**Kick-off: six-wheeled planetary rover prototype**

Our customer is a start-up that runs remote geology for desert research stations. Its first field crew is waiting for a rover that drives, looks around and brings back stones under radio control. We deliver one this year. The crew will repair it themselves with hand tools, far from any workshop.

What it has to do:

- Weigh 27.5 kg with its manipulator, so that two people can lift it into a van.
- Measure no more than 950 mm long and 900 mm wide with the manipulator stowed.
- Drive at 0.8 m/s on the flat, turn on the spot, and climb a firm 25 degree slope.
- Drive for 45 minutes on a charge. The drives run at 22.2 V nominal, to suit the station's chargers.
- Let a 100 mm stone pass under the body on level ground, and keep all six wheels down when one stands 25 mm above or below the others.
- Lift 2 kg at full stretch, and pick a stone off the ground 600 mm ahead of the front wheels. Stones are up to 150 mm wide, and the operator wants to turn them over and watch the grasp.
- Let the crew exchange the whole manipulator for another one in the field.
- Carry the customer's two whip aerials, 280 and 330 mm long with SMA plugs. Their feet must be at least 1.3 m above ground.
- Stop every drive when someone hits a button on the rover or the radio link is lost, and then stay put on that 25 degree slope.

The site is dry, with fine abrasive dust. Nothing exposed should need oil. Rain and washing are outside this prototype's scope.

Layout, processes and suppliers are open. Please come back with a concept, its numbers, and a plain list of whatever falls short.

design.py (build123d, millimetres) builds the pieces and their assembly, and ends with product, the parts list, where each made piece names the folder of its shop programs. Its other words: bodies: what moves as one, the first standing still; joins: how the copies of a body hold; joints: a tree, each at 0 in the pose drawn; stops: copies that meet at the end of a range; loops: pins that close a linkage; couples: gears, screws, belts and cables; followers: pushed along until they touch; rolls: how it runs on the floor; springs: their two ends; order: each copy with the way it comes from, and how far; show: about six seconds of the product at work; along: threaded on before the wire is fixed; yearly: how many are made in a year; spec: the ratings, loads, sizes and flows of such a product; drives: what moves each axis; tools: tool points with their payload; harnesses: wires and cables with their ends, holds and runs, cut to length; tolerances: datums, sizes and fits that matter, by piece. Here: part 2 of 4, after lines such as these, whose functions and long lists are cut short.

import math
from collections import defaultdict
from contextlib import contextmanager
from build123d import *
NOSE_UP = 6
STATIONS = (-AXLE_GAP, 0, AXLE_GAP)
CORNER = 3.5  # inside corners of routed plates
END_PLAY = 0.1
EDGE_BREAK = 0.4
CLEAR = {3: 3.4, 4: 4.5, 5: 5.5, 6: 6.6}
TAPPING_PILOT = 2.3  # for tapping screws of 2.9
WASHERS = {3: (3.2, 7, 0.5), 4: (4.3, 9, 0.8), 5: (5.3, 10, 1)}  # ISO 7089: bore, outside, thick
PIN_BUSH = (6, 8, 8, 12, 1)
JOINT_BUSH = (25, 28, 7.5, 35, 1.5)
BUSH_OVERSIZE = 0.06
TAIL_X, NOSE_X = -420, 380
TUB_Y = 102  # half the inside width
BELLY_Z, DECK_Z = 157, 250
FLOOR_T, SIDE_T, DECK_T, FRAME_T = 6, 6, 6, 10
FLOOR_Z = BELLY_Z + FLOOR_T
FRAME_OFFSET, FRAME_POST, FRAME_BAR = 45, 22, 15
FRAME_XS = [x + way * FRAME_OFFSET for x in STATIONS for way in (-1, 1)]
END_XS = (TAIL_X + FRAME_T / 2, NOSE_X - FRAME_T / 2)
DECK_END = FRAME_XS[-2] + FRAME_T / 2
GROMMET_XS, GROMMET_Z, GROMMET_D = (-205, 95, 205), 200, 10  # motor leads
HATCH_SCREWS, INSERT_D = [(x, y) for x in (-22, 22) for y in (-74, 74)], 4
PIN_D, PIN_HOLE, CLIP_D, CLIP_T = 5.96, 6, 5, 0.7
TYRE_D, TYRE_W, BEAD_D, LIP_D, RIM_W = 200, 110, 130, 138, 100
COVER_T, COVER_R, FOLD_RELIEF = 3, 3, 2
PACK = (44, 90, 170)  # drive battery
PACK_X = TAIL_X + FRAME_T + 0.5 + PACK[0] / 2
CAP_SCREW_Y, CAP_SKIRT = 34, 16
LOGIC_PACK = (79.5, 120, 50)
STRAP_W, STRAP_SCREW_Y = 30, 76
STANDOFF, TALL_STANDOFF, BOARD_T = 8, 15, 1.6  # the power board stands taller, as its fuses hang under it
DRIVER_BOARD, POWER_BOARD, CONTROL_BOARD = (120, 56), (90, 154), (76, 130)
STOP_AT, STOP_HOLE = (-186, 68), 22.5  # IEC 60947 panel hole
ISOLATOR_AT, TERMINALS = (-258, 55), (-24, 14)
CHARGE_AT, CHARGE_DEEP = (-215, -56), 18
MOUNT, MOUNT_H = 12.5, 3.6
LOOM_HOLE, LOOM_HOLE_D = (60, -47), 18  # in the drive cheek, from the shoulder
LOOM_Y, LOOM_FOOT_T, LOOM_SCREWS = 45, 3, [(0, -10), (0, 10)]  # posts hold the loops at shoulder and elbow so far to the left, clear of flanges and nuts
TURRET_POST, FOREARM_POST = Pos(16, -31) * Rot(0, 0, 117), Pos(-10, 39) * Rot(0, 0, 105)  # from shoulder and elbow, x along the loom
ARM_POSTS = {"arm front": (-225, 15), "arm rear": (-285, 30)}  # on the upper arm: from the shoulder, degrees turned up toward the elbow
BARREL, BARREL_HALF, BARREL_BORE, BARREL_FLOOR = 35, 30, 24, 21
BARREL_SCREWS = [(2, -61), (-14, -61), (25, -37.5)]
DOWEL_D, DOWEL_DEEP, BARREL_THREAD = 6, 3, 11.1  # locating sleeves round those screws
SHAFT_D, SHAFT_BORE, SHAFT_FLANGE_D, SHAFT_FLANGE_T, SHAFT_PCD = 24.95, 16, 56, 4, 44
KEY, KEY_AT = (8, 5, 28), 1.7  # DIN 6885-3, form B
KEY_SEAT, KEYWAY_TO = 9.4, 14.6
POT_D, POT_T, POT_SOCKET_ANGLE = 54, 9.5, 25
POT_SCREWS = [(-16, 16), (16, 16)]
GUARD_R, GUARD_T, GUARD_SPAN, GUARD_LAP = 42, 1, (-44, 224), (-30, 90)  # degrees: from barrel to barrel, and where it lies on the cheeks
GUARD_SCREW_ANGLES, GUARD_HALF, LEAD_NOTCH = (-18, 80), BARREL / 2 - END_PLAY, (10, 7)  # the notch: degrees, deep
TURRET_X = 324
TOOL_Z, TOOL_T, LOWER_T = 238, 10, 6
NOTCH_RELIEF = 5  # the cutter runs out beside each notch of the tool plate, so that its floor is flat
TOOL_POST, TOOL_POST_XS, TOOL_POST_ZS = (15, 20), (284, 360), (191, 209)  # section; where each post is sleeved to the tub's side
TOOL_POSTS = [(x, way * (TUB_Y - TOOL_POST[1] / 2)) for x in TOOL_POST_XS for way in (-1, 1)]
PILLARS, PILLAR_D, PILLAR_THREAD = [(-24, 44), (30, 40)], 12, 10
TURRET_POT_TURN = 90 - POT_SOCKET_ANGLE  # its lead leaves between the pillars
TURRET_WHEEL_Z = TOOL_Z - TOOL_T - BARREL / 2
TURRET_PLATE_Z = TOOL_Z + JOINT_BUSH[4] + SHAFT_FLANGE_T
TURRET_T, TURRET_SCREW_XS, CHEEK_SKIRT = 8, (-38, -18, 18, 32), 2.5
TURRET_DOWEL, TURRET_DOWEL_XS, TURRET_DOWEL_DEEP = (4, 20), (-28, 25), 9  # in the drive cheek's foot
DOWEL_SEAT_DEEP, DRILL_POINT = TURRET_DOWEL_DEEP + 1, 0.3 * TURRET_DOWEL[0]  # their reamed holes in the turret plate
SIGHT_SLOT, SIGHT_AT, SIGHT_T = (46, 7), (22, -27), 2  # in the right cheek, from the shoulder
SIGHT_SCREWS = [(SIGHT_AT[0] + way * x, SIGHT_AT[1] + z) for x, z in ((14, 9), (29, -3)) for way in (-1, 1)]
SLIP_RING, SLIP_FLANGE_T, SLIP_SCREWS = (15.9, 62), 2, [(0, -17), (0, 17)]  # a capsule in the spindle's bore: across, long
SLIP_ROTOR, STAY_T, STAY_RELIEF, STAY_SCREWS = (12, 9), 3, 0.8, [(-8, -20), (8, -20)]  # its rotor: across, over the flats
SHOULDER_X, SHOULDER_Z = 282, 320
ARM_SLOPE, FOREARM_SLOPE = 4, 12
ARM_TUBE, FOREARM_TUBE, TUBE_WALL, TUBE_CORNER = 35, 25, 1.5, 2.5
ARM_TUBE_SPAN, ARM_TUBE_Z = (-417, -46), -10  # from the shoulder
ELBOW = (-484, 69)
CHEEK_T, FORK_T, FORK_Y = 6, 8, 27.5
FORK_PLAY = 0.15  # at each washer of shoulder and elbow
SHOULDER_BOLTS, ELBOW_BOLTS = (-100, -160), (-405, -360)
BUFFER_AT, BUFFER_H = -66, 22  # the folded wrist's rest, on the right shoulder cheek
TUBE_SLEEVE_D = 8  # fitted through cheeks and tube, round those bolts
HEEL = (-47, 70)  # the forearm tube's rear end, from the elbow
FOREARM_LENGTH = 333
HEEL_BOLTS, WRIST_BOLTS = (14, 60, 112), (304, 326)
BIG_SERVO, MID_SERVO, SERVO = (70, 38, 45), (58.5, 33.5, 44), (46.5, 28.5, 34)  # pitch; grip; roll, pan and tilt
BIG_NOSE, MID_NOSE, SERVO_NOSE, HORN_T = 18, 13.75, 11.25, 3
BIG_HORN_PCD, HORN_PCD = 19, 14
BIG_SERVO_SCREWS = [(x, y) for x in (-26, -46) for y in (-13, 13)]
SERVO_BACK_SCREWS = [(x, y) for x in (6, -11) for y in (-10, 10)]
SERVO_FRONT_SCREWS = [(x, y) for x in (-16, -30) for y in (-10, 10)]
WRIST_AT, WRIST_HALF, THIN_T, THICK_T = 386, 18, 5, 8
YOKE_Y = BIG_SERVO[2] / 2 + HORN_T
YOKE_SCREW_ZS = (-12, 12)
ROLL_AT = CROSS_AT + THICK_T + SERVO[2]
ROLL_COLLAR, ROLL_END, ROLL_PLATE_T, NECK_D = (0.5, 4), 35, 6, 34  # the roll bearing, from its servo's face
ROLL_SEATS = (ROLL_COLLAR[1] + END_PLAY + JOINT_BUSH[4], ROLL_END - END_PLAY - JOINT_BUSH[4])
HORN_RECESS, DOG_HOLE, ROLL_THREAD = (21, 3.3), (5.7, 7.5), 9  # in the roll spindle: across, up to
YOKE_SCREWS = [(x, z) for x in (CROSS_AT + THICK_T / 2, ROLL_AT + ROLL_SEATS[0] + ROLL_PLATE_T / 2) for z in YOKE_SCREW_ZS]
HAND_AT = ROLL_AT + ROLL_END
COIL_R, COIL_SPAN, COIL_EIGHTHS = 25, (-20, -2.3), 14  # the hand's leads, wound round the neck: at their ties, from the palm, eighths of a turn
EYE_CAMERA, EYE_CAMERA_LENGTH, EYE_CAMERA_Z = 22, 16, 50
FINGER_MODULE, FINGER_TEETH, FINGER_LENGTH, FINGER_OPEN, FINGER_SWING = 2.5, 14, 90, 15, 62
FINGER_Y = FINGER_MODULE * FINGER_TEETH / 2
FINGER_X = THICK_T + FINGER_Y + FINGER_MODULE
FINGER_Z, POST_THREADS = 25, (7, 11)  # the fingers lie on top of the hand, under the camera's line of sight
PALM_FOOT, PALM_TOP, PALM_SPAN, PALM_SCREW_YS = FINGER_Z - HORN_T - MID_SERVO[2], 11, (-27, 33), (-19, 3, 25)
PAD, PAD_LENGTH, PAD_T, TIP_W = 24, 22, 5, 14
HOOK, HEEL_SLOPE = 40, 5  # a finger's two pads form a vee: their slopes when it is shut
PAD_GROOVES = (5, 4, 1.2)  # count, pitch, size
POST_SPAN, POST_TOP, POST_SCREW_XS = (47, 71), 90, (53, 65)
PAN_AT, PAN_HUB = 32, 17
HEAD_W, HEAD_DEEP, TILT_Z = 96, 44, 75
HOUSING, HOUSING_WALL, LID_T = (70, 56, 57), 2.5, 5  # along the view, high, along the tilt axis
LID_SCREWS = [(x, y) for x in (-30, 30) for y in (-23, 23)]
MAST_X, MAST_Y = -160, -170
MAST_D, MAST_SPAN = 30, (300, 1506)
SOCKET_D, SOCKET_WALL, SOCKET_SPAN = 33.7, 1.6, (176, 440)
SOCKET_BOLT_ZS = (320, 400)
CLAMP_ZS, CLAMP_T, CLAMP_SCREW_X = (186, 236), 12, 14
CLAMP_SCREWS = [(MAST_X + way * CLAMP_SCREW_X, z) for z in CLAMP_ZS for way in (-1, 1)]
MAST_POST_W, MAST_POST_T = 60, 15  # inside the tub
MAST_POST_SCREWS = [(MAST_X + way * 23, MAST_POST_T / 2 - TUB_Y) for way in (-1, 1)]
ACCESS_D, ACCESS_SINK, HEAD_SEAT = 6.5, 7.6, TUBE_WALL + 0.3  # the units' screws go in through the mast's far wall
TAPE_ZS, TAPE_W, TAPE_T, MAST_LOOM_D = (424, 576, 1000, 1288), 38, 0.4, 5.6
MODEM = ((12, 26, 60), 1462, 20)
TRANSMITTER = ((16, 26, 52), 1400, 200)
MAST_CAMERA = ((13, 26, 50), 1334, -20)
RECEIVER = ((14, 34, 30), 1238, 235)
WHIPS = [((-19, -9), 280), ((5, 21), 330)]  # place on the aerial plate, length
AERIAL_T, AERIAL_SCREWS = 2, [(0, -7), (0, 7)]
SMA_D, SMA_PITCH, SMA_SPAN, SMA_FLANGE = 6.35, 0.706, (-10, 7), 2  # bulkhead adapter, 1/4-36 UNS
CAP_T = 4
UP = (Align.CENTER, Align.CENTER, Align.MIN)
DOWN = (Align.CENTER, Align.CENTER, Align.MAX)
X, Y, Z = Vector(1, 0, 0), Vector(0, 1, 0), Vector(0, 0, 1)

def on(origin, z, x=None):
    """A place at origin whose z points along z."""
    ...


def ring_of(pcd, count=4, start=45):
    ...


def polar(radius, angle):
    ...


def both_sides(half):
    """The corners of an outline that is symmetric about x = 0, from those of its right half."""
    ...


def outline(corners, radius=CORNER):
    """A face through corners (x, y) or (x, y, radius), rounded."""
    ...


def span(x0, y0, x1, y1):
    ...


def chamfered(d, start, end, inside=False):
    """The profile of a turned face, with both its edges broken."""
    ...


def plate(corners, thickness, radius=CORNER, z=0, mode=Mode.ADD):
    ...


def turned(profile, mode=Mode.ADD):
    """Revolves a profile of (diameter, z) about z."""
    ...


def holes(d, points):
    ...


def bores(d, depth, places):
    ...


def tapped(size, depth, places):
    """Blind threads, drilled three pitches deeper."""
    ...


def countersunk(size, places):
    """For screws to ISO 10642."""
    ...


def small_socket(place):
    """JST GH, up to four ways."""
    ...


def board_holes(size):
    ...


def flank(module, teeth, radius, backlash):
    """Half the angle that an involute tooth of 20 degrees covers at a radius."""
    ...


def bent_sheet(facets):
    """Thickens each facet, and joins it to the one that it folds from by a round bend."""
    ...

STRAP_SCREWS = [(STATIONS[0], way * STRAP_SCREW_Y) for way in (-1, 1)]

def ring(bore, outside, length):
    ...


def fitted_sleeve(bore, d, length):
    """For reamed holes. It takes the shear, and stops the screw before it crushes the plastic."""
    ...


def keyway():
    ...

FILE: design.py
def hollow_shaft(end, flange, spigot=0):
    """The wheel's middle at z = 0; the flange begins at z = flange."""
    top = flange + SHAFT_FLANGE_T
    crown = [(SHAFT_D, top), (SHAFT_D, top + spigot - 0.5), (SHAFT_D - 1, top + spigot)] if spigot else []
    with BuildPart() as shaft:
        turned([(SHAFT_BORE + 2, end), (SHAFT_D - 1.5, end), (SHAFT_D, end + 0.75), (SHAFT_D, flange), *chamfered(SHAFT_FLANGE_D, flange, top), *crown, (SHAFT_BORE + 2, top + spigot), (SHAFT_BORE, top + spigot - 1), (SHAFT_BORE, end + 1)])
        with BuildSketch(Plane.YZ.offset(KEY_SEAT)), Locations((0, KEY_AT)):
            SlotCenterToCenter(KEY[2], KEY[0], rotation=90)
        extrude(amount=KEY[1], mode=Mode.SUBTRACT)
        countersunk(4, [on((x, y, flange), -Z) if spigot else on((x, y, top), Z) for x, y in ring_of(SHAFT_PCD, 6, 0)])
    return shaft.part


def make_joint_shaft():
    return hollow_shaft(-FORK_Y - FORK_T, FORK_Y + FORK_T)


def make_turret_spindle():
    return hollow_shaft(-BARREL / 2 - LOWER_T, BARREL / 2 + TOOL_T + JOINT_BUSH[4], spigot=5)


def make_key():
    with BuildPart() as key:
        with BuildSketch(Plane.YZ.offset(KEY_SEAT)), Locations((0, KEY_AT)):
            Rectangle(KEY[0] - 0.02, KEY[2] - 0.2)
        extrude(amount=KEY[1])
    return key.part


SENSOR_SOCKET = Rot(0, 0, POT_SOCKET_ANGLE) * on((POT_D / 2, 0, 4.5), X, Y)


def make_angle_sensor():
    with BuildPart() as case:
        turned([(35.4, 0), (POT_D, 0), (POT_D, POT_T - 1), (POT_D - 2, POT_T), (35.4, POT_T)])
        bores(3, 7, [on((x, y, 0), -Z) for x, y in POT_SCREWS])
        small_socket(SENSOR_SOCKET)
    return case.part


def make_sensor_rotor():
    with BuildPart() as rotor:
        turned(span(JOINT_BUSH[0], 2, 35.2, POT_T))
        keyway()
    return rotor.part


def make_joint_washer():
    """Drawn for sheet of nominal thickness; each pair is faced to its measured fork and cheeks, less the end play."""
    return ring(25.2, 36, FORK_Y - BARREL / 2 - CHEEK_T - FORK_PLAY)


def guard_screws(z):
    return [on((*polar(GUARD_R, angle), z), (*polar(1, angle), 0)) for angle in GUARD_SCREW_ANGLES]


def hoop(radii, heights, angles, mode=Mode.ADD):
    revolve(Rot(0, 0, angles[0]) * (Plane.XZ * outline(span(radii[0], heights[0], radii[1], heights[1]), 0)), Axis.Z, angles[1] - angles[0], mode=mode)


def lead_notch(angle, way):
    """For the angle sensor's lead, in a guard's upper (1) or lower (-1) edge."""
    wide, deep = LEAD_NOTCH
    hoop((GUARD_R - 2, GUARD_R + 2), (way * (GUARD_HALF - deep), way * GUARD_HALF), (angle - wide / 2, angle + wide / 2), Mode.SUBTRACT)


def make_gear_guard():
    """With barrel and cheeks it shuts the wheel in with its grease."""
    half, radii = BARREL / 2 + CHEEK_T, (GUARD_R, GUARD_R + GUARD_T)
    with BuildPart() as guard:
        hoop(radii, (-GUARD_HALF, GUARD_HALF), GUARD_SPAN)
        hoop(radii, (-half, half), GUARD_LAP)
        lead_notch(180 - POT_SOCKET_ANGLE, 1)
        bores(CLEAR[3], 3, [p * Pos(0, 0, 2) for way in (-1, 1) for p in guard_screws(way * (half - CHEEK_T / 2))])
    return guard.part


# ---------------------------------------------------------------- turret


def make_tool_plate():
    """With the nose plate off, the whole arm comes out on this plate. Its notches find the front frame, and their floors hold its posts apart, as the deck does for the other frames."""
    rear, front, y = DECK_END + 1 - TURRET_X, NOSE_X - FRAME_T - 1 - TURRET_X, TUB_Y - 0.3
    a, b, deep = FRAME_XS[-1] - FRAME_T / 2 - 0.2 - TURRET_X, FRAME_XS[-1] + FRAME_T / 2 + 0.2 - TURRET_X, y - FRAME_POST
    neck = deep + 2 * CORNER
    relief = [(a - NOTCH_RELIEF, neck), (a - NOTCH_RELIEF, deep), (b + NOTCH_RELIEF, deep), (b + NOTCH_RELIEF, neck)]
    edge = [(rear, y), (a, y, 1), (a, neck, 1), *relief, (b, neck, 1), (b, y, 1), (front, y, 1)]
    with BuildPart() as tool:
        plate([(p[0], -p[1], *p[2:]) for p in edge] + edge[::-1], TOOL_T)
        holes(JOINT_BUSH[1], [(0, 0)])
        holes(CLEAR[4], BARREL_SCREWS + PILLARS)
        holes(CLEAR[5], [(x - TURRET_X, y) for x, y in TOOL_POSTS])
    return tool.part


def make_lower_plate():
    with BuildPart() as lower:
        plate([(-30, -67), (14, -67), (44, -38), (44, 52), (-32, 52), (-44, 24), (-44, -30)], LOWER_T, 6)
        holes(JOINT_BUSH[1], [(0, 0)])
        holes(DOWEL_D, BARREL_SCREWS)
        holes(CLEAR[4], PILLARS)
        holes(CLEAR[3], [Vector(p).rotate(Axis.Z, TURRET_POT_TURN) for p in POT_SCREWS])
        holes(3, STAY_SCREWS)
    return lower.part


ROTOR_END = TURRET_WHEEL_Z - BARREL / 2 - LOWER_T - STAY_T - TURRET_PLATE_Z - TURRET_T


def make_slip_ring():
    """Its flange lies on the turret plate at z = 0, and turns with it."""
    d, length = SLIP_RING
    with BuildPart() as case:
        with BuildSketch():
            SlotOverall(42, 20, rotation=90)
        extrude(amount=SLIP_FLANGE_T)
        turned([(0, 0), (d, 0), (d, 0.5 - length), (d - 1, -length), (SLIP_ROTOR[0] + 0.1, -length), (SLIP_ROTOR[0] + 0.1, 10 - length), (0, 10 - length)])
        holes(CLEAR[3], SLIP_SCREWS)
    return case.part


def make_slip_ring_rotor():
    d, flats = SLIP_ROTOR
    with BuildPart() as rotor:
        turned(span(0, ROTOR_END, d, 10 - END_PLAY - SLIP_RING[1]))
        for way in (-1, 1):
            plate(span(way * flats / 2, -d, way * d, d), STAY_T - STAY_RELIEF + END_PLAY, 0, z=ROTOR_END, mode=Mode.SUBTRACT)
    return rotor.part


def make_rotor_stay():
    """Under the lower plate. Its fork stands under the shoulders of the slip ring's rotor, and keeps it from turning."""
    half = SLIP_ROTOR[1] / 2 + END_PLAY
    with BuildPart() as stay:
        plate(both_sides([(13, -25), (13, 6), (half, 6, 0.5), (half, -7, 1)]), STAY_T)
        bores(JOINT_BUSH[1] + 1, STAY_RELIEF, [(0, 0, STAY_T)])
        holes(CLEAR[3], STAY_SCREWS)
    return stay.part


def make_turret_guard():
    """Shuts the wheel in between tool plate and lower plate. Its eyes sit on the pillars."""
    with BuildPart() as guard:
        hoop((GUARD_R - 0.5, GUARD_R + 1.5), (-GUARD_HALF, GUARD_HALF), (GUARD_SPAN[0] + 1, GUARD_SPAN[1] - 1))
        with Locations(*PILLARS):
            Cylinder(PILLAR_D / 2 + 2.2, 2 * GUARD_HALF)
        holes(PILLAR_D + 0.4, PILLARS)
        lead_notch(POT_SOCKET_ANGLE + TURRET_POT_TURN, -1)
    return guard.part


def make_pillar():
    d = PILLAR_D
    with BuildPart() as pillar:
        turned([(0, 0), (d - 1, 0), (d, 0.5), (d, BARREL - 0.5), (d - 1, BARREL), (0, BARREL)])
        tapped(4, PILLAR_THREAD, [on((0, 0, 0), -Z), on((0, 0, BARREL), Z)])
    return pillar.part


def make_tool_post():
    """Its +y face lies on the tub's side. Two fitted sleeves lead the arm's weight and moment into that wall, in its plane."""
    high = TOOL_Z - TOOL_T - FLOOR_Z
    seats = [on((0, TOOL_POST[1] / 2, z - FLOOR_Z), Y) for z in TOOL_POST_ZS]
    with BuildPart() as post:
        Box(*TOOL_POST, high, align=UP)
        tapped(5, PILLAR_THREAD, [on((0, 0, 0), -Z), on((0, 0, high), Z)])
        tapped(4, BARREL_THREAD, seats)
        bores(DOWEL_D, DOWEL_DEEP, seats)
    return post.part


DOWEL_SEATS = [on((x, FORK_Y, TURRET_T / 2), Y) for x in TURRET_DOWEL_XS]


def make_turret_plate():
    with BuildPart() as turret:
        plate(span(-44, -FORK_Y, 38, FORK_Y), TURRET_T, 1)
        holes(JOINT_BUSH[0], [(0, 0)])
        holes(4, ring_of(SHAFT_PCD, 6, 0))
        tapped(4, 9.5, [on((x, way * FORK_Y, TURRET_T / 2), Y * way) for x in TURRET_SCREW_XS for way in (-1, 1)])
        bores(TURRET_DOWEL[0], DOWEL_SEAT_DEEP, DOWEL_SEATS)
        with Locations(*DOWEL_SEATS), Locations((0, 0, -DOWEL_SEAT_DEEP)):
            Cone(0, TURRET_DOWEL[0] / 2, DRILL_POINT, align=DOWN, mode=Mode.SUBTRACT)
        holes(3, SLIP_SCREWS)
    return turret.part


def fork_holes(turn):
    """The joint shaft's seat, and holes through which a driver reaches the barrel's screws."""
    holes(JOINT_BUSH[0], [(0, 0)])
    holes(8.5, [Vector(p).rotate(Axis.Z, turn) for p in BARREL_SCREWS])


def flange_threads(turn, post):
    """For the joint shaft's flange, and for the loom's post beside it."""
    holes(4, ring_of(SHAFT_PCD, 6, turn))
    holes(3, [post * Pos(x, y) for x, y in LOOM_SCREWS])


def in_foot(xs):
    """Places on the turret plate's edge, from the shoulder's axis."""
    return [(TURRET_X - SHOULDER_X + x, TURRET_PLATE_Z + TURRET_T / 2 - SHOULDER_Z) for x in xs]


def turret_fork():
    """About the shoulder's axis. The foot reaches below its screws, and arches over the spindle's flange."""
    foot, ahead = TURRET_PLATE_Z - SHOULDER_Z, TURRET_X - SHOULDER_X
    low, arch = foot - CHEEK_SKIRT, foot + 1
    plate([(-3, low), (ahead - 13, low), (ahead - 7, arch), (ahead + 7, arch), (ahead + 13, low), (ahead + 39, low), (ahead + 42, -42), (ahead + 40, 0), (16, 30, 20), (-28, 30, 20), (-44, 10), (-44, -48), (-26, -67.5), (-12, -68.5)], FORK_T, 5)
    fork_holes(-ARM_SLOPE)
    holes(CLEAR[4], in_foot(TURRET_SCREW_XS))


def make_turret_cheek():
    """On the right: it only bears the shaft's free end."""
    with BuildPart() as cheek:
        turret_fork()
        with BuildSketch(), Locations(SIGHT_AT):
            SlotOverall(*SIGHT_SLOT)
        extrude(amount=FORK_T, mode=Mode.SUBTRACT)
        holes(3, SIGHT_SCREWS)
    return cheek.part


def make_slot_cover():
    x, z = SIGHT_AT
    with BuildPart() as cover:
        plate([(x + u, z + v) for u, v in both_sides([(34, -7.5), (34, 0), (17, 13.5)])], SIGHT_T)
        holes(CLEAR[3], SIGHT_SCREWS)
    return cover.part


def make_drive_cheek():
    # On the left, in metal: the shoulder's whole torque enters by the shaft's flange and leaves by two dowels and four screws
    with BuildPart() as cheek:
        turret_fork()
        flange_threads(-ARM_SLOPE, TURRET_POST)
        holes(TURRET_DOWEL[0], in_foot(TURRET_DOWEL_XS))
        holes(LOOM_HOLE_D, [LOOM_HOLE])
    return cheek.part


# ---------------------------------------------------------------- arm


def square_tube(size, start, end, hole, bolts, posts=(), broken=False):
    with BuildPart() as tube:
        with BuildSketch(Plane.YZ.offset(start)):
            RectangleRounded(size, size, TUBE_CORNER)
            RectangleRounded(size - 2 * TUBE_WALL, size - 2 * TUBE_WALL, TUBE_CORNER - TUBE_WALL, mode=Mode.SUBTRACT)
        extrude(amount=end - start)
        if broken:
            chamfer([edge for face in tube.faces().filter_by(Axis.X) for edge in face.outer_wire().edges()], EDGE_BREAK)
        holes(hole, [on((x, 0, 0), Y) for x in bolts])
        for foot in posts:
            bores(TAPPING_PILOT, TUBE_WALL, [foot * Pos(x, y) for x, y in LOOM_SCREWS])
    return tube.part


ARM_POST_FEET = {key: Pos(x, ARM_TUBE / 2, 0) * Rot(0, turn, 0) * on((0, 0, 0), Y, X) for key, (x, turn) in ARM_POSTS.items()}


def make_upper_arm_tube():
    return square_tube(ARM_TUBE, *ARM_TUBE_SPAN, TUBE_SLEEVE_D, SHOULDER_BOLTS + ELBOW_BOLTS, ARM_POST_FEET.values())


def make_tube_sleeve():
    return fitted_sleeve(5.3, TUBE_SLEEVE_D, ARM_TUBE + 2 * CHEEK_T)


def make_forearm_tube():
    return square_tube(FOREARM_TUBE, 0, FOREARM_LENGTH, CLEAR[4], HEEL_BOLTS + WRIST_BOLTS, broken=True)


def gearbox_cheek(corners, bolts, studs=()):
    """Round about the wheel, where the guard lies on its edge; the corners lead on from there to the barrel's motor end."""
    r = GUARD_R
    with BuildPart() as cheek:
        plate([*corners, (8, -67, 20), (33, -55, 6), (33, (33 * math.cos(math.radians(32)) - r) / math.sin(math.radians(32))), (r, -r * math.tan(math.radians(16)), r), (r, r, r)], CHEEK_T, 5)
        holes(JOINT_BUSH[1], [(0, 0)])
        holes(DOWEL_D, BARREL_SCREWS)
        holes(TUBE_SLEEVE_D, bolts)
        holes(CLEAR[3], POT_SCREWS)
        tapped(3, 8, [*guard_screws(CHEEK_T / 2), *studs])
    return cheek.part


CHEEK_BACK = [(-50, GUARD_R), (SHOULDER_BOLTS[-1] - 14, 22)]  # a shoulder cheek's sloping upper edge


def buffer_seat():
    a, b = map(Vector, CHEEK_BACK)
    return on(a + (b - a) * ((BUFFER_AT - a.X) / (b.X - a.X)) + Z * CHEEK_T / 2, (b - a).cross(Z))


def make_shoulder_cheek():
    (rear, top), low = CHEEK_BACK[1], ARM_TUBE_Z - ARM_TUBE / 2
    return gearbox_cheek([(*CHEEK_BACK[0], 40), (rear, top), (rear, low), (-70, low, 20), (-30, -67)], [(x, ARM_TUBE_Z) for x in SHOULDER_BOLTS], [buffer_seat()])


def make_wrist_buffer():
    with BuildPart() as buffer:
        turned([(0, -6), (3, -6), (3, 0), (16, 0), (16, 9), (13, 12), (7, 14), (7, BUFFER_H - 1), (5, BUFFER_H), (0, BUFFER_H)])
    return buffer.part


def make_elbow_cheek():
    """Here the worm stands upright: x is up and y aft."""
    bolts = [(ARM_TUBE_Z - ELBOW[1], ELBOW[0] - x) for x in ELBOW_BOLTS]
    low, front = bolts[0][0] - ARM_TUBE / 2, bolts[-1][1] - 12
    return gearbox_cheek([(-36, GUARD_R, 1), (-62, -24, 10), (low, -36), (low, front), (low + ARM_TUBE, front), (-24, -67, 20)], bolts)


def make_forearm_cheek():
    """About the elbow's axis."""
    (x, z), half, turn = HEEL, FOREARM_TUBE / 2, 90 + FOREARM_SLOPE - ARM_SLOPE
    with BuildPart() as cheek:
        plate([(x, z + half), (x, -34, 24), (30, -34, 20), (71, -14), (73, 40, 10), (x + 125, z - half - 8), (x + 125, z + half)], FORK_T, 4)
        fork_holes(turn)
        flange_threads(turn, FOREARM_POST)
        holes(CLEAR[4], [(x + u, z) for u in HEEL_BOLTS])
    return cheek.part


def make_camera_post():
    """Packs the forearm's tube out to its cheeks, and rises to carry the camera head."""
    half, thick = FOREARM_TUBE / 2, FORK_Y - FOREARM_TUBE / 2
    with BuildPart() as post:
        plate([(0, -half), (125, -half), (125, half), (POST_SPAN[1], half, 10), (POST_SPAN[1], POST_TOP, 1), (POST_SPAN[0], POST_TOP, 1), (POST_SPAN[0], half, 10), (0, half)], thick)
        holes(CLEAR[4], [(u, 0) for u in HEEL_BOLTS])
        tapped(3, 8, [on((u, POST_TOP, thick / 2), Y) for u in POST_SCREW_XS])
    return post.part


# ---------------------------------------------------------------- wrist and gripper

BIG_SOCKETS = [on((-42, -BIG_SERVO[1] / 2, 8 * way), -Y, X) for way in (1, -1)]
SOCKETS, MID_SOCKETS = ([on((-25, way * wide / 2, 14 - deep), Y * way, X) for way in (1, -1)] for _, wide, deep in (SERVO, MID_SERVO))


def servo_sockets(places):
    """JST EH, three ways."""
    with Locations(*places):
        Box(10.2, 4.2, 6, align=DOWN, mode=Mode.SUBTRACT)


def make_pitch_servo():
    length, high, wide = BIG_SERVO
    with BuildPart() as case:
        plate([(BIG_NOSE - length, -high / 2), (BIG_NOSE, -high / 2, 16), (BIG_NOSE, high / 2, 16), (BIG_NOSE - length, high / 2)], wide, 3, z=-wide / 2)
        holes(8.1, [(0, 0)])
        bores(26.1, 4, [on((0, 0, way * wide / 2), Z * way) for way in (-1, 1)])
        bores(3, 7, [on((x, y, way * wide / 2), Z * way) for x, y in BIG_SERVO_SCREWS for way in (-1, 1)])
        servo_sockets(BIG_SOCKETS)
    return case.part


def make_pitch_horn():
    face = BIG_SERVO[2] / 2 - 4 + END_PLAY
    with BuildPart() as horn:
        turned([(0, -YOKE_Y), (26, -YOKE_Y), (26, -face), (8, -face), (8, face), (26, face), (26, YOKE_Y), (0, YOKE_Y)])
        holes(3, ring_of(BIG_HORN_PCD))
    return horn.part


def servo_case(size, nose, sockets):
    length, wide, deep = size
    with BuildPart() as case:
        plate(span(nose - length, -wide / 2, nose, wide / 2), deep, 3, z=-deep)
        bores(20.6, 4, [(0, 0, 0)])
        bores(3, 7, [on((x, y, -deep), -Z) for x, y in SERVO_BACK_SCREWS] + [on((x, y, 0), Z) for x, y in SERVO_FRONT_SCREWS])
        servo_sockets(sockets)
    return case.part


def make_servo():
    return servo_case(SERVO, SERVO_NOSE, SOCKETS)


def make_grip_servo():
    return servo_case(MID_SERVO, MID_NOSE, MID_SOCKETS)


def make_servo_horn():
    with BuildPart() as horn:
        turned(span(0, -3.9, 20.5, HORN_T))
        holes(3, ring_of(HORN_PCD))
    return horn.part


def make_wrist_pad():
    with BuildPart() as pad:
        plate(span(WRIST_BOLTS[0] - 9, -FOREARM_TUBE / 2, FOREARM_LENGTH, FOREARM_TUBE / 2), (BIG_SERVO[2] - FOREARM_TUBE) / 2)
        holes(CLEAR[4], [(u, 0) for u in WRIST_BOLTS])
    return pad.part


def make_wrist_cheek():
    with BuildPart() as cheek:
        plate(span(WRIST_BOLTS[0] - 9, -WRIST_HALF, WRIST_AT - WRIST_HALF - 2, WRIST_HALF), THIN_T)
        holes(CLEAR[4], [(u, 0) for u in WRIST_BOLTS])
        holes(CLEAR[3], [(WRIST_AT + x, y) for x, y in BIG_SERVO_SCREWS])
    return cheek.part


def make_wrist_yoke():
    r, end = WRIST_HALF, YOKE_SCREWS[-1][0] + 5
    with BuildPart() as yoke:
        plate([(-r, -r, r), (end, -r), (end, r), (-r, r, r)], THIN_T, 2)
        holes(CLEAR[3], ring_of(BIG_HORN_PCD) + YOKE_SCREWS)
    return yoke.part


def yoke_threads(z):
    tapped(3, 8, [on((way * YOKE_Y, y, z), X * way) for way in (-1, 1) for y in YOKE_SCREW_ZS])


def make_cross_plate():
    """Carries the roll servo, tail down."""
    with BuildPart() as cross:
        plate(span(-YOKE_Y, -WRIST_HALF, YOKE_Y, WRIST_HALF), THICK_T, 1)
        holes(CLEAR[3], [(y, x) for x, y in SERVO_BACK_SCREWS])
        yoke_threads(THICK_T / 2)
    return cross.part


def make_roll_housing():
    """Between the yokes' ends. Two bushes in its neck take the hand's weight, moment and thrust off the servo."""
    (rear, front), r = ROLL_SEATS, NECK_D / 2
    eave = r * math.tan(math.radians(22.5))  # the neck rises to a flat, for a tie mount
    with BuildPart() as housing:
        plate(span(-YOKE_Y, -WRIST_HALF, YOKE_Y, WRIST_HALF), ROLL_PLATE_T, 1, z=rear)
        plate(both_sides([(r, -r, r), (r, eave, r), (r + eave - WRIST_HALF, WRIST_HALF, 2)]), front - rear, z=rear)
        holes(JOINT_BUSH[1], [(0, 0)])
        yoke_threads(rear + ROLL_PLATE_T / 2)
    return housing.part


def roll_profile():
    (start, collar), flange = ROLL_COLLAR, JOINT_BUSH[3]
    return [(0, start), (flange, start), (flange, collar), (SHAFT_D, collar), (SHAFT_D, ROLL_END - 0.5), (SHAFT_D - 1, ROLL_END), (0, ROLL_END)]


def make_roll_spindle():
    """The heads of four screws in the servo's horn stand loose in its holes: they pass on torque only."""
    start = ROLL_COLLAR[0]
    with BuildPart() as spindle:
        turned(roll_profile())
        bores(HORN_RECESS[0], HORN_RECESS[1] - start, [on((0, 0, start), -Z)])
        bores(DOG_HOLE[0], DOG_HOLE[1] - start, [on((x, y, start), -Z) for x, y in ring_of(HORN_PCD)])
        tapped(3, ROLL_THREAD, [(x, y, ROLL_END) for x, y in ring_of(HORN_PCD)])
    return spindle.part


EYE_SCREWS, EYE_SOCKET = [(-8, 8), (8, 8)], on((EYE_CAMERA / 2, -3, 9), X, Z)


def make_gripper_camera():
    """It is screwed on by its front, round the lens."""
    front = EYE_CAMERA_LENGTH
    with BuildPart() as camera:
        plate(span(-EYE_CAMERA / 2, -EYE_CAMERA / 2, EYE_CAMERA / 2, EYE_CAMERA / 2), front, 2)
        turned([(d, front + z) for d, z in ((0, 0), (12, 0), (12, 5), (14, 6), (14, 11), (11, 11), (9, 10), (0, 10))])
        bores(3, 6, [(x, y, front) for x, y in EYE_SCREWS])
        small_socket(EYE_SOCKET)
    return camera.part


def make_palm():
    """Its tongue carries the gripper's camera, which so rolls with the fingers."""
    (right, left), half, top = PALM_SPAN, EYE_CAMERA / 2 + 2, EYE_CAMERA_Z + EYE_CAMERA / 2 + 2
    tongue = both_sides([(half - 3, PALM_TOP), (half - 3, EYE_CAMERA_Z - 14), (half, EYE_CAMERA_Z - 8), (half, top)])
    with BuildPart() as palm:
        plate([(right, PALM_FOOT, 2), (left, PALM_FOOT, 2), (left, PALM_TOP, 2), *tongue, (right, PALM_TOP, 2)], THICK_T)
        countersunk(3, [(x, y, THICK_T) for x, y in ring_of(HORN_PCD) + [(x, EYE_CAMERA_Z + y) for x, y in EYE_SCREWS]])
        holes(14.5, [(0, EYE_CAMERA_Z)])
        holes(CLEAR[4], [(COIL_R - 4, 0)])  # for the tie of the hand's leads
        tapped(3, 8, [on((y, PALM_FOOT, THICK_T / 2), -Y) for y in PALM_SCREW_YS])
    return palm.part

def make_hand_plate():
    """The grip servo lies across it, tail to the left."""
    with BuildPart() as hand:
        plate(span(-1, PALM_SPAN[0], FINGER_X + 15, PALM_SPAN[1]), THIN_T)
        holes(CLEAR[3], [(THICK_T / 2, y) for y in PALM_SCREW_YS] + [(FINGER_X + y, FINGER_Y - x) for x, y in SERVO_BACK_SCREWS])
        holes(CLEAR[4], [(FINGER_X, -FINGER_Y)])
    return hand.part


FINGER_POST_END = FINGER_Z + THICK_T + END_PLAY


def make_finger_post():
    shoulder = FINGER_Z - PIN_BUSH[4] - END_PLAY
    with BuildPart() as post:
        turned([(0, PALM_FOOT), (14, PALM_FOOT), (14, shoulder), (PIN_D, shoulder), (PIN_D, FINGER_POST_END - 0.3), (PIN_D - 0.6, FINGER_POST_END), (0, FINGER_POST_END)])
        tapped(3, POST_THREADS[0], [on((0, 0, FINGER_POST_END), Z)])
        tapped(4, POST_THREADS[1], [on((0, 0, PALM_FOOT), -Z)])
    return post.part


# The faces of a finger's pads: x along the face toward the tip, y into the finger
VEE = Pos(FINGER_LENGTH, -FINGER_Y) * Pos(*polar(PAD_LENGTH, 180 - HOOK))
TIP_PAD, HEEL_PAD = VEE * Rot(0, 0, -HOOK), VEE * Rot(0, 0, HEEL_SLOPE) * Pos(-PAD_LENGTH, 0)


def finger(first_gap):
    """Drawn shut, pointing along x, with its toothed sector toward -y. first_gap: the angle of the rearmost tooth gap."""
    r, step, back = FINGER_Y, 360 / FINGER_TEETH, PAD_T + TIP_W
    mitre = math.tan(math.radians(HOOK + HEEL_SLOPE) / 2)
    corner = lambda pad, x, y, radius: (*tuple((pad * Pos(x, y)).position)[:2], radius)
    radii = (r * math.cos(math.radians(20)), r + 0.5, r + FINGER_MODULE + 0.05)
    side = lambda way: [Vector(polar(q, way * (step / 2 - flank(FINGER_MODULE, FINGER_TEETH, q, 0.3)))) for q in radii]
    a, b = side(-1), side(1)
    neck, root = X * (r - 1.35 * FINGER_MODULE + b[0].Y - b[0].X), X * (r - 1.35 * FINGER_MODULE)
    gap = Face(Wire([Edge.make_three_point_arc(*a), Edge.make_line(a[2], X * (r + 5)), Edge.make_line(X * (r + 5), b[2]), Edge.make_three_point_arc(*b[::-1]), Edge.make_line(b[0], b[0] + neck), Edge.make_three_point_arc(b[0] + neck, root, a[0] + neck), Edge.make_line(a[0] + neck, a[0])]))
    Cylinder(r + FINGER_MODULE, THICK_T, align=UP)
    plate([corner(HEEL_PAD, -50, PAD_T, 0), corner(TIP_PAD, -PAD_T * mitre, PAD_T, 4), corner(TIP_PAD, PAD_LENGTH - 1, PAD_T, 2), corner(TIP_PAD, PAD_LENGTH - 1, back, 2), corner(TIP_PAD, -back * mitre, back, 16), (0, 14, 0)], THICK_T)
    fillet([e for e in edges().filter_by(Axis.Z) if abs(math.hypot(e.center().X, e.center().Y) - r - FINGER_MODULE) < 0.01 and e.center().X > 0], CORNER)
    for k in range(5):
        extrude(Rot(0, 0, first_gap + k * step) * gap, THICK_T, dir=Z, mode=Mode.SUBTRACT)


def make_driven_finger():
    with BuildPart() as part:
        finger(-90 - 3 * 360 / FINGER_TEETH)
        holes(CLEAR[3], ring_of(HORN_PCD))
    return part.part


def make_idler_finger():
    with BuildPart() as part:
        finger(-90 - 3.5 * 360 / FINGER_TEETH)
        holes(PIN_BUSH[1], [(0, 0)])
    return part.part


def make_finger_pad():
    """A ribbed channel round the finger; its face at x = 0."""
    count, pitch, size = PAD_GROOVES
    with BuildPart() as pad:
        plate([(0, -PAD / 2, 1), (PAD_T + TIP_W, -PAD / 2), (PAD_T + TIP_W, PAD / 2), (0, PAD / 2, 1)], PAD_LENGTH - 2, 4)
        plate(span(PAD_T, -THICK_T / 2, PAD, THICK_T / 2), PAD_LENGTH, 0, mode=Mode.SUBTRACT)
        with GridLocations(0, pitch, 1, count):
            Box(2 * size, size, PAD_LENGTH, align=UP, mode=Mode.SUBTRACT)
    return pad.part


# ---------------------------------------------------------------- camera head

POST_SCREWS = [(u - PAN_AT, way * (FORK_Y + FOREARM_TUBE / 2) / 2) for u in POST_SCREW_XS for way in (-1, 1)]
HEAD_SCREW_YS = (-14, 14)
LENS_Z, CAMERA_SOCKET = 29, on((0, -8, 0), -Z, X)
CAMERA_SCREW_ZS = (LENS_Z - 10, LENS_Z + 10)


def make_pan_platform():
    with BuildPart() as platform:
        plate([(-52, -20), (POST_SPAN[0] - PAN_AT, -FORK_Y), (POST_SPAN[1] - PAN_AT, -FORK_Y), (POST_SPAN[1] - PAN_AT, FORK_Y), (POST_SPAN[0] - PAN_AT, FORK_Y), (-52, 20)], THIN_T)
        holes(22, [(0, 0)])
        holes(CLEAR[3], POST_SCREWS + SERVO_FRONT_SCREWS)
    return platform.part


def make_pan_hub():
    with BuildPart() as hub:
        turned([(0, 0), (20, 0), (21, 0.5), (21, PAN_HUB - 0.5), (20, PAN_HUB), (0, PAN_HUB)])
        holes(CLEAR[3], ring_of(HORN_PCD))
    return hub.part


def make_head_base():
    with BuildPart() as base:
        plate(span(-HEAD_W / 2, -HEAD_DEEP / 2, HEAD_W / 2, HEAD_DEEP / 2), THICK_T, 1)
        holes(CLEAR[3], ring_of(HORN_PCD))
        tapped(3, 8, [on((way * HEAD_W / 2, y, THICK_T / 2), X * way) for way in (-1, 1) for y in HEAD_SCREW_YS])
    return base.part


def make_head_cheek():
    """One takes the tilt servo, the other the bush."""
    with BuildPart() as cheek:
        plate(both_sides([(HEAD_DEEP / 2, -2), (HEAD_DEEP / 2, TILT_Z + 34)]), THICK_T)
        holes(CLEAR[3], [(y, THICK_T / 2) for y in HEAD_SCREW_YS] + [(y, TILT_Z + x) for x, y in SERVO_BACK_SCREWS])
        holes(PIN_BUSH[1], [(0, TILT_Z)])
    return cheek.part


def make_camera_housing():
    """On the tilt servo's horn at z = 0; it looks along x."""
    (deep, high, wide), wall = HOUSING, HOUSING_WALL
    with BuildPart() as housing:
        plate(span(-deep / 2, -high / 2, deep / 2, high / 2), wide - LID_T, 6)
        plate(span(wall - deep / 2, wall - high / 2, deep / 2 - wall, high / 2 - wall), wide, 3.5, z=3, mode=Mode.SUBTRACT)
        with Locations(*LID_SCREWS):
            Cylinder(4, wide - LID_T, align=UP)
        bores(TAPPING_PILOT, 10, [(x, y, wide - LID_T) for x, y in LID_SCREWS])
        holes(CLEAR[3], ring_of(HORN_PCD))
        bores(30, wall, [on((deep / 2, 0, LENS_Z), X)])
        bores(CLEAR[3], wall, [on((-deep / 2, 8, z), -X) for z in CAMERA_SCREW_ZS])
        bores(12, wall, [on((-deep / 2, -8, LENS_Z), -X)])
    return housing.part


def make_camera_lid():
    deep, high, _ = HOUSING
    with BuildPart() as lid:
        plate(span(-deep / 2, -high / 2, deep / 2, high / 2), LID_T, 6)
        turned([(0, LID_T), (5.7, LID_T), (5.7, LID_T + 8), (4.7, LID_T + 8.5), (0, LID_T + 8.5)])
        holes(3.2, LID_SCREWS)
        bores(6.2, 2.6, [(x, y, LID_T) for x, y in LID_SCREWS])
    return lid.part


def make_navigation_camera():
    """Its back at z = 0."""
    with BuildPart() as camera:
        plate(span(-18, -18, 18, 18), 42, 3)
        turned([(0, 42), (30, 42), (30, 64.5), (25, 64.5), (22, 62), (0, 63.5)])
        bores(3, 7, [on((x, 8, 0), -Z) for x in (-10, 10)])
        small_socket(CAMERA_SOCKET)
    return camera.part


# ---------------------------------------------------------------- mast

MAST_UNITS = {"Radio modem": MODEM, "Video transmitter": TRANSMITTER, "Mast camera": MAST_CAMERA, "Satellite receiver": RECEIVER}
UNIT_SCREW_ZS = (-9, 9)
CAP_PLUG = 16


def on_mast(unit):
    """On the mast's skin, z outward and y up."""
    return Rot(0, 0, unit[2]) * on((MAST_D / 2, 0, unit[1]), X, Y)


UNIT_SCREWS = [on_mast(unit) * Pos(0, z) for unit in MAST_UNITS.values() for z in UNIT_SCREW_ZS]
MAST_BOLTS = [(5, z, Y) for z in SOCKET_BOLT_ZS] + [(3, MAST_SPAN[1] - CAP_PLUG / 2, X)]


def make_mast():
    with BuildPart() as mast:
        turned(chamfered(MAST_D, *MAST_SPAN) + [(MAST_D - 2 * TUBE_WALL, z) for z in reversed(MAST_SPAN)])
        for size, z, way in MAST_BOLTS:
            holes(CLEAR[size], [on((0, 0, z), way)])
        bores(CLEAR[3], MAST_D / 2, UNIT_SCREWS)
        bores(ACCESS_D, MAST_D, [place * Pos(0, 0, -MAST_D / 2) for place in UNIT_SCREWS])
        with Locations(*UNIT_SCREWS), Locations((0, 0, -MAST_D - 1)):
            Cone(ACCESS_SINK / 2 + 1, 0, ACCESS_SINK / 2 + 1, align=UP, mode=Mode.SUBTRACT)
    return mast.part


def make_mast_socket():
    with BuildPart() as socket:
        turned(chamfered(SOCKET_D, *SOCKET_SPAN) + chamfered(SOCKET_D - 2 * SOCKET_WALL, *SOCKET_SPAN, inside=True)[::-1])
        holes(CLEAR[5], [on((0, 0, z), Y) for z in SOCKET_BOLT_ZS])
    return socket.part


CLAMP_BOLT = on((-11, -29, CLAMP_T / 2), -X)


def make_mast_clamp():
    reach = -MAST_Y - TUB_Y - SIDE_T
    with BuildPart() as clamp:
        plate(both_sides([(11, -36, 2), (11, -22.5), (25, -13, 14), (25, 14, 20), (22, reach, 1)]), CLAMP_T)
        holes(SOCKET_D, [(0, 0)])
        plate(span(-1.75, -37, 1.75, 0), CLAMP_T, 0, mode=Mode.SUBTRACT)
        holes(CLEAR[4], [CLAMP_BOLT])
        tapped(4, 16, [on((way * CLAMP_SCREW_X, reach, CLAMP_T / 2), Y) for way in (-1, 1)])
    return clamp.part


def make_mast_post():
    """Backs the side behind the clamps, and leads the mast's moment into floor and deck."""
    top = DECK_Z - DECK_T
    with BuildPart() as post:
        plate(span(MAST_X - MAST_POST_W / 2, FLOOR_Z, MAST_X + MAST_POST_W / 2, top), MAST_POST_T, 1)
        holes(CLEAR[4], CLAMP_SCREWS)
        tapped(4, 13, [on((x, z, MAST_POST_T / 2), way) for x, _ in MAST_POST_SCREWS for z, way in ((FLOOR_Z, -Y), (top, Y))])
    return post.part


def cap_profile():
    plug = MAST_D - 2 * TUBE_WALL - 0.4
    return [(0, -CAP_PLUG), (plug - 2, -CAP_PLUG), (plug, 1 - CAP_PLUG), (plug, 0), (MAST_D + 2, 0), (MAST_D + 2, CAP_T), (0, CAP_T)]


def make_mast_cap():
    """Shuts the mast and carries the aerial plate."""
    with BuildPart() as cap:
        turned(cap_profile())
        holes(CLEAR[3], [on((0, 0, -CAP_PLUG / 2), X)])
        tapped(3, 8, [(x, y, CAP_T) for x, y in AERIAL_SCREWS])
    return cap.part


def make_aerial_plate():
    """Holds two SMA adapters outside the mast, and earths their screens to it."""
    with BuildPart() as bracket:
        plate([(-26, -17), (13, -10), (13, 28), (-1, 28), (-26, -4)], AERIAL_T, 5)
        holes(CLEAR[3], AERIAL_SCREWS)
        holes(6.5, [at for at, _ in WHIPS])
    return bracket.part


def make_aerial_socket():
    with BuildPart() as socket:
        turned(span(0, SMA_SPAN[0], SMA_D, SMA_SPAN[1]))
        hexagon(9.5, 0, SMA_FLANGE)
    return socket.part


def whip(length):
    """Its SMA plug screws onto the adapter."""
    with BuildPart() as aerial:
        turned([(0, 6), (SMA_D, 6), (SMA_D, 0), (9, 0), (9, 9), (8, 10), (8, 20), (5, 26), (3.5, length - 1), (0, length)])
    return aerial.part


def make_short_aerial():
    return whip(WHIPS[0][1])


def make_long_aerial():
    return whip(WHIPS[1][1])


def unit_socket(unit):
    """In the underside."""
    return on((0, -unit[0][2] / 2, 8), -Y, X)


def mast_unit(unit, radius, lens=0):
    (out, wide, high), _, _ = unit
    with BuildPart() as case:
        plate(span(-wide / 2, -high / 2, wide / 2, high / 2), out + 3, radius, z=-3)
        fillet(case.edges().group_by(Axis.Z)[-1], 2)
        holes(MAST_D, [on((0, 0, -MAST_D / 2), Y)])
        bores(3, 8, [on((0, z, -1), -Z) for z in UNIT_SCREW_ZS])
        small_socket(unit_socket(unit))
        if lens:
            with Locations((0, lens - high / 2, out)):
                Cylinder(lens / 2, 6, align=UP)
    return case.part


def make_radio_modem():
    return mast_unit(MODEM, 3)


def make_video_transmitter():
    return mast_unit(TRANSMITTER, 3)


def make_mast_camera():
    return mast_unit(MAST_CAMERA, 3, lens=12)


def make_satellite_receiver():
    return mast_unit(RECEIVER, 13)


def tape_band(d):
    """Round a tube, and pressed down on both sides of the loom behind it."""
    with BuildPart() as band:
        for grow, mode in ((TAPE_T, Mode.ADD), (0, Mode.SUBTRACT)):
            Cylinder(d / 2 + grow, TAPE_W, mode=mode)
            with BuildSketch() as pocket:
                SlotCenterPoint((-d / 2, 0), (-(d + MAST_LOOM_D) / 2, 0), MAST_LOOM_D + 2 * grow)
            extrude(pocket.sketch, TAPE_W / 2, both=True, mode=mode)
    return band.part


def make_socket_tape():
    return tape_band(SOCKET_D)


def make_mast_tape():
    return tape_band(MAST_D)


# ---------------------------------------------------------------- electrics


def board(size):
    with BuildPart() as pcb:
        plate(span(-size[0] / 2, -size[1] / 2, size[0] / 2, size[1] / 2), BOARD_T, 0)
        holes(3.2, board_holes(size))
    return pcb.part


def make_driver_board():
    return board(DRIVER_BOARD)


def make_power_board():
    return board(POWER_BOARD)


def make_control_board():
    return board(CONTROL_BOARD)


PACK_SOCKET = on((4, 0, PACK[2]), Z, Y)


def make_logic_battery():
    with BuildPart() as battery:
        Box(*LOGIC_PACK, align=UP)
        fillet(battery.edges(), 4)
    return battery.part


def make_drive_battery():
    """With an XT60 socket in its end."""
    with BuildPart() as battery:
        Box(*PACK, align=UP)
        fillet(battery.edges(), 4)
        with Locations(PACK_SOCKET):
            Box(16, 8.6, 8.5, align=DOWN, mode=Mode.SUBTRACT)
            with GridLocations(7.2, 0, 2, 1):
                Cylinder(1.75, 9, align=DOWN)
    return battery.part


def make_battery_cap():
    """Its underside at z = 0 bears on the drive battery."""
    x, y, rear = PACK[0] / 2 + 0.5, PACK[1] / 2 + 0.5, TAIL_X - PACK_X
    with BuildPart() as cap:
        plate(span(rear, -y - 2.5, x + 2.5, y + 2.5), CAP_SKIRT + 3, 5, z=-CAP_SKIRT)
        plate(span(-x, -y, x, y), CAP_SKIRT, 3, z=-CAP_SKIRT, mode=Mode.SUBTRACT)
        plate(span(-10, -34, 14, 34), 3, 5, mode=Mode.SUBTRACT)
        holes(CLEAR[4], [(END_XS[0] - PACK_X, way * CAP_SCREW_Y) for way in (-1, 1)])
    return cap.part


def strap_facets():
    (a, b), y, top = (STATIONS[0] - STRAP_W / 2, STATIONS[0] + STRAP_W / 2), LOGIC_PACK[1] / 2 + COVER_T / 2 + 0.3, FLOOR_Z + LOGIC_PACK[2] + COVER_T / 2
    foot, toe = FLOOR_Z + COVER_T / 2, STRAP_SCREW_Y + 7
    facets = [(None, [(a, -y, top), (b, -y, top), (b, y, top), (a, y, top)])]
    for way in (-1, 1):
        facets.append((0, [(a, way * y, top), (b, way * y, top), (b, way * y, foot), (a, way * y, foot)]))
        facets.append((len(facets) - 1, [(a, way * y, foot), (b, way * y, foot), (b, way * toe, foot), (a, way * toe, foot)]))
    return facets


def make_battery_strap():
    with BuildPart() as strap:
        bent_sheet(strap_facets())
        holes(CLEAR[3], STRAP_SCREWS)
    return strap.part


def make_stop_button():
    """Latching mushroom switch; the panel's face at z = 0."""
    with BuildPart() as button:
        turned([(0, -30), (20, -30), (20, -14), (22, -14), (22, 0), (29, 0), (29, 7), (20, 9), (20, 14), (32, 15), (32, 20), (24, 24), (0, 25)])
    return button.part


def make_isolator():
    with BuildPart() as switch:
        turned([(0, -14), (22, -14), (22, 0), (40, 0), (40, 20), (34, 24), (14, 24), (14, 30), (0, 30)])
        plate(span(-16, -3, 16, 3), 12, 2, z=28)
        plate(span(-17, TERMINALS[0], 17, 0), 19, 2)
        bores(5, 8, [on((x, *TERMINALS), -Y) for x in (-12, -4, 4, 12)])
    return switch.part


def make_charging_socket():
    """For a 5.5 x 2.5 barrel plug."""
    with BuildPart() as socket:
        turned([(0, -CHARGE_DEEP), (12, -CHARGE_DEEP), (12, -14), (22, -14), (22, 0), (28, 0), (28, 2), (26, 3), (5.7, 3), (5.7, -7), (2.5, -7), (2.5, 1), (0, 1)])
    return socket.part


def make_panel_nut():
    return nut(22, 27, 4)


def grommet(bore, hole, wall):
    with BuildPart() as part:
        turned([(bore, -3), (hole - 0.5, -3), (hole + 1.4, -0.6), (hole + 1.4, 0), (hole, 0), (hole, wall), (hole + 3, wall), (hole + 3, wall + 1.5), (bore, wall + 1.5)])
    return part.part


def make_grommet():
    return grommet(5, GROMMET_D, SIDE_T)


def make_deck_grommet():
    return grommet(18.5, STOP_HOLE, DECK_T)


def make_loom_grommet():
    return grommet(14, LOOM_HOLE_D, FORK_T)


def loom_post(high):
    """The loom lies on its top, along x; the tie runs through the slot beneath."""
    with BuildPart() as post:
        plate(span(-6, -14, 6, 14), LOOM_FOOT_T)
        plate(span(-6, -5, 6, 5), high, 2)
        with Locations((0, 0, high - 3.5)):
            Box(5, 10, 2, mode=Mode.SUBTRACT)
        holes(CLEAR[3], LOOM_SCREWS)
    return post.part


def make_short_loom_post():
    return loom_post(LOOM_Y - FORK_Y - FORK_T)


def make_tall_loom_post():
    return loom_post(LOOM_Y - ARM_TUBE / 2)


def make_tie_mount():
    """The wires lie on its bridge, along x."""
    with BuildPart() as mount:
        plate(span(-MOUNT / 2, -MOUNT / 2, MOUNT / 2, MOUNT / 2), 1.2, 1.5)
        Box(7, 5, MOUNT_H, align=UP)
        with Locations((0, 0, 1.2)):
            Box(3.6, 5, 1.4, align=UP, mode=Mode.SUBTRACT)
    return mount.part


# ---------------------------------------------------------------- standard parts


def bush(size):
    """The flange stands on z = 0, the sleeve points to -z."""
    bore, outside, length, flange, thick = size
    with BuildPart() as part:
        turned([(bore, thick - length), (outside - 0.5, thick - length), (outside + BUSH_OVERSIZE, thick - length + 0.5), (outside + BUSH_OVERSIZE, 0), (flange, 0), (flange, thick), (bore + 1, thick), (bore, thick - 0.5)])
    return part.part


def hexagon(flats, z, height, mode=Mode.ADD):
    plate(ring_of(flats / math.cos(math.radians(30)), 6, 0), height, 0, z=z, mode=mode)


def screw(kind, d, length):
    cap = {3: 5.5, 4: 7, 5: 8.5, 6: 10}.get(d)
    head, key = {
        "Cap": lambda: ([(d, 0), (cap, 0), (cap, 0.9 * d), (cap - 0.2 * d, d)], {3: 2.5, 4: 3, 5: 4, 6: 5}[d]),
        "Button": lambda: ([(d, 0), (1.9 * d, 0), (1.9 * d, 0.1 * d), (1.6 * d, 0.33 * d), (0.9 * d, 0.55 * d)], d / 2 + 0.5),
        "Countersunk": lambda: ([(d, -0.62 * d), (2.24 * d, 0)], d / 2 + 0.5),
        "Set": lambda: ([(d, 0)], d / 2),
        "Tapping": lambda: ([(d, 0), (5.5, 0), (5.5, 1.4), (3.6, 2.4)], 2),
    }[kind]()
    top = head[-1][1]
    with BuildPart() as part:
        turned([(0, -length), (0.78 * d, -length), (d, 0.12 * d - length), *head, (0, top)])
        hexagon(key, top - 0.4 * d, d, Mode.SUBTRACT)
    return part.part


def nut(d, flats, height):
    with BuildPart() as part:
        hexagon(flats, 0, height)
        holes(d, [(0, 0)])
    return part.part


def lock_nut(d, flats, height, overall):
    with BuildPart() as part:
        hexagon(flats, 0, height)
        turned([(0, height), (flats - 0.5, height), (0.8 * flats, overall), (0, overall)])
        holes(d, [(0, 0)])
    return part.part


def make_clip():
    with BuildPart() as clip:
        turned(span(CLIP_D, 0, 11, CLIP_T))
        plate([(0, -2.05), (2.5, -2.05), (6, -3.5), (6, 3.5), (2.5, 2.05), (0, 2.05)], CLIP_T, 0, mode=Mode.SUBTRACT)
    return clip.part


def dowel(d, length):
    with BuildPart() as pin:
        turned([(0, 0), (0.8 * d, 0), (d, 0.1 * d), (d, length - 0.1 * d), (0.8 * d, length), (0, length)])
    return pin.part


def standoff(height):
    with BuildPart() as part:
        hexagon(5.5, 0, height)
        Cylinder(1.5, FLOOR_T, align=DOWN)
        bores(3, 6, [(0, 0, height)])
    return part.part


def make_insert():
    with BuildPart() as insert:
        turned(span(3, -4, INSERT_D, 0))
    return insert.part


def make_wing_screw():
    with BuildPart() as knob:
        turned([(0, -16), (4, -16), (5, -15.5), (5, 0), (13, 0), (11, 10), (0, 10)])
        extrude(Plane.XZ.offset(-2.5) * outline(both_sides([(5, 3, 0), (14, 7), (14, 17), (3, 13)]), 2.5), 5, dir=-Y)
    return knob.part


# ---------------------------------------------------------------- where the copies go, in the order of assembly

PLACES, BODIES, SCREWS, MOUNTS, STAGES = defaultdict(list), defaultdict(list), {}, {}, {}
JOINS, JOINTS, STOPS, LOOPS, COUPLES, FOLLOWERS, SPRINGS, DRIVES, WHEELS, HARNESSES = ([] for _ in range(10))
ORDER = []
benches = [ORDER]

BODY = Pos(0, 0, TYRE_D / 2) * Rot(0, -NOSE_UP, 0) * Pos(0, 0, -TYRE_D / 2)
TURRET = BODY * Pos(TURRET_X, 0, TURRET_WHEEL_Z)
SLIP = BODY * Pos(TURRET_X, 0, TURRET_PLATE_Z + TURRET_T)
ARM = BODY * Pos(SHOULDER_X, 0, SHOULDER_Z) * Rot(0, ARM_SLOPE, 0)
FOREARM = ARM * Pos(ELBOW[0], 0, ELBOW[1]) * Rot(0, FOREARM_SLOPE - ARM_SLOPE, 0) * Pos(HEEL[0], 0, HEEL[1])
SHOULDER_BOX = ARM * on((0, 0, 0), -Y, X)
ELBOW_BOX = ARM * on((ELBOW[0], 0, ELBOW[1]), -Y, Z)
WRIST = FOREARM * Pos(WRIST_AT, 0, 0)
HAND = WRIST * Pos(HAND_AT, 0, 0)
PAN = FOREARM * Pos(PAN_AT, 0, POST_TOP)
HEAD = PAN * Pos(0, 0, HORN_T + PAN_HUB)
MAST = BODY * Pos(MAST_X, MAST_Y, 0)
PITCH_SERVO = WRIST * on((0, 0, 0), -Y, X)
ROLL_SERVO = WRIST * on((ROLL_AT, 0, 0), X, Z)
GRIP_SERVO = HAND * on((FINGER_X, FINGER_Y, FINGER_Z - HORN_T), Z, -Y)
TILT_SERVO = HEAD * on((SERVO[2] - HEAD_W / 2, 0, TILT_Z), X, Z)
CAMERA = HEAD * on((SERVO[2] + HORN_T - HEAD_W / 2, 0, TILT_Z), X, -Y)
OVER = Rot(0, 180, 0)


def point(frame, *p):
    return [round(v, 4) for v in (frame * Pos(*p)).position]


def way_of(frame, v=Z):
    return [round(c, 6) for c in (frame * Pos(v)).position - frame.position]


def copy(piece, place, body):
    PLACES[piece].append(place)
    name = f"{piece}-{len(PLACES[piece])}"
    BODIES[body].append(name)
    return name


def step(names, way, travel):
    benches[-1].append({"put": names, "from": way, "travel": travel})


def put(piece, place, body, way=Z, travel=60):
    """One copy in one step; it comes from way, in its own coordinates."""
    name = copy(piece, place, body)
    step([name], way_of(place, way), travel)
    return name


def put_all(piece, places, body, way=Z, travel=30):
    names = [copy(piece, place, body) for place in places]
    step(names, way_of(places[0], way), travel)
    return names


def put_unit(parts, place, way=Z, travel=60):
    """The parts of one bought unit, each (piece, body)."""
    names = [copy(piece, place, body) for piece, body in parts]
    step(names, way_of(place, way), travel)
    return names


def screws(kind, d, length, places, body, deep=0):
    # Every screw in a metal thread, set screws and wheel screws too, goes in with a thread locker that is safe on plastics
    piece = f"{kind} screw {'M' * (kind != 'Tapping')}{d}x{length}"
    SCREWS[piece] = (kind, d, length)
    return put_all(piece, places, body, travel=deep + length + 2)


def pattern(frame, points, z=0, over=False):
    return [frame * Pos(x, y, z) * (OVER if over else Pos()) for x, y in points]


def washers(d, places, body):
    """Returns the places on top of them."""
    put_all(f"Washer M{d}", places, body, travel=12)
    return [place * Pos(0, 0, WASHERS[d][2]) for place in places]


def bolts(kind, d, length, places, grip, body, washed=False):
    seats = lambda faces: washers(d, faces, body) if washed else faces
    screws(kind, d, length, seats(places), body)
    put_all(f"Lock nut M{d}", seats([p * Pos(0, 0, -grip) * OVER for p in places]), body, travel=length - grip + 2)


def press(piece, place, into, body, travel=12):
    name = put(piece, place, body, travel=travel)
    JOINS.append([name, into, "press"])
    return name


def stick(key, host, place, body, way=Z, travel=6):
    """A self-adhesive mount for a cable tie."""
    MOUNTS[key] = (put("Tie mount", place, body, way, travel), place)
    JOINS.append([MOUNTS[key][0], host, "glue"])


def post_for(key, piece, foot, high, body, *fixing):
    """A screwed post for a cable tie."""
    MOUNTS[key] = (put(piece, foot, body, travel=20), foot * Pos(0, 0, high - MOUNT_H))
    screws(*fixing, pattern(foot, LOOM_SCREWS, LOOM_FOOT_T), body)


def stage(name):
    """Marks the step after which harnesses are laid."""
    STAGES[name] = benches[-1][-1]["put"][-1]


@contextmanager
def aside(name, way=None, travel=150):
    """Steps that are done on another bench; with a way, the result is then fitted."""
    benches.append([])
    yield
    steps = benches.pop()
    benches[-1].append({"group": name, "steps": steps})
    if way:
        step(["@" + name], way, travel)
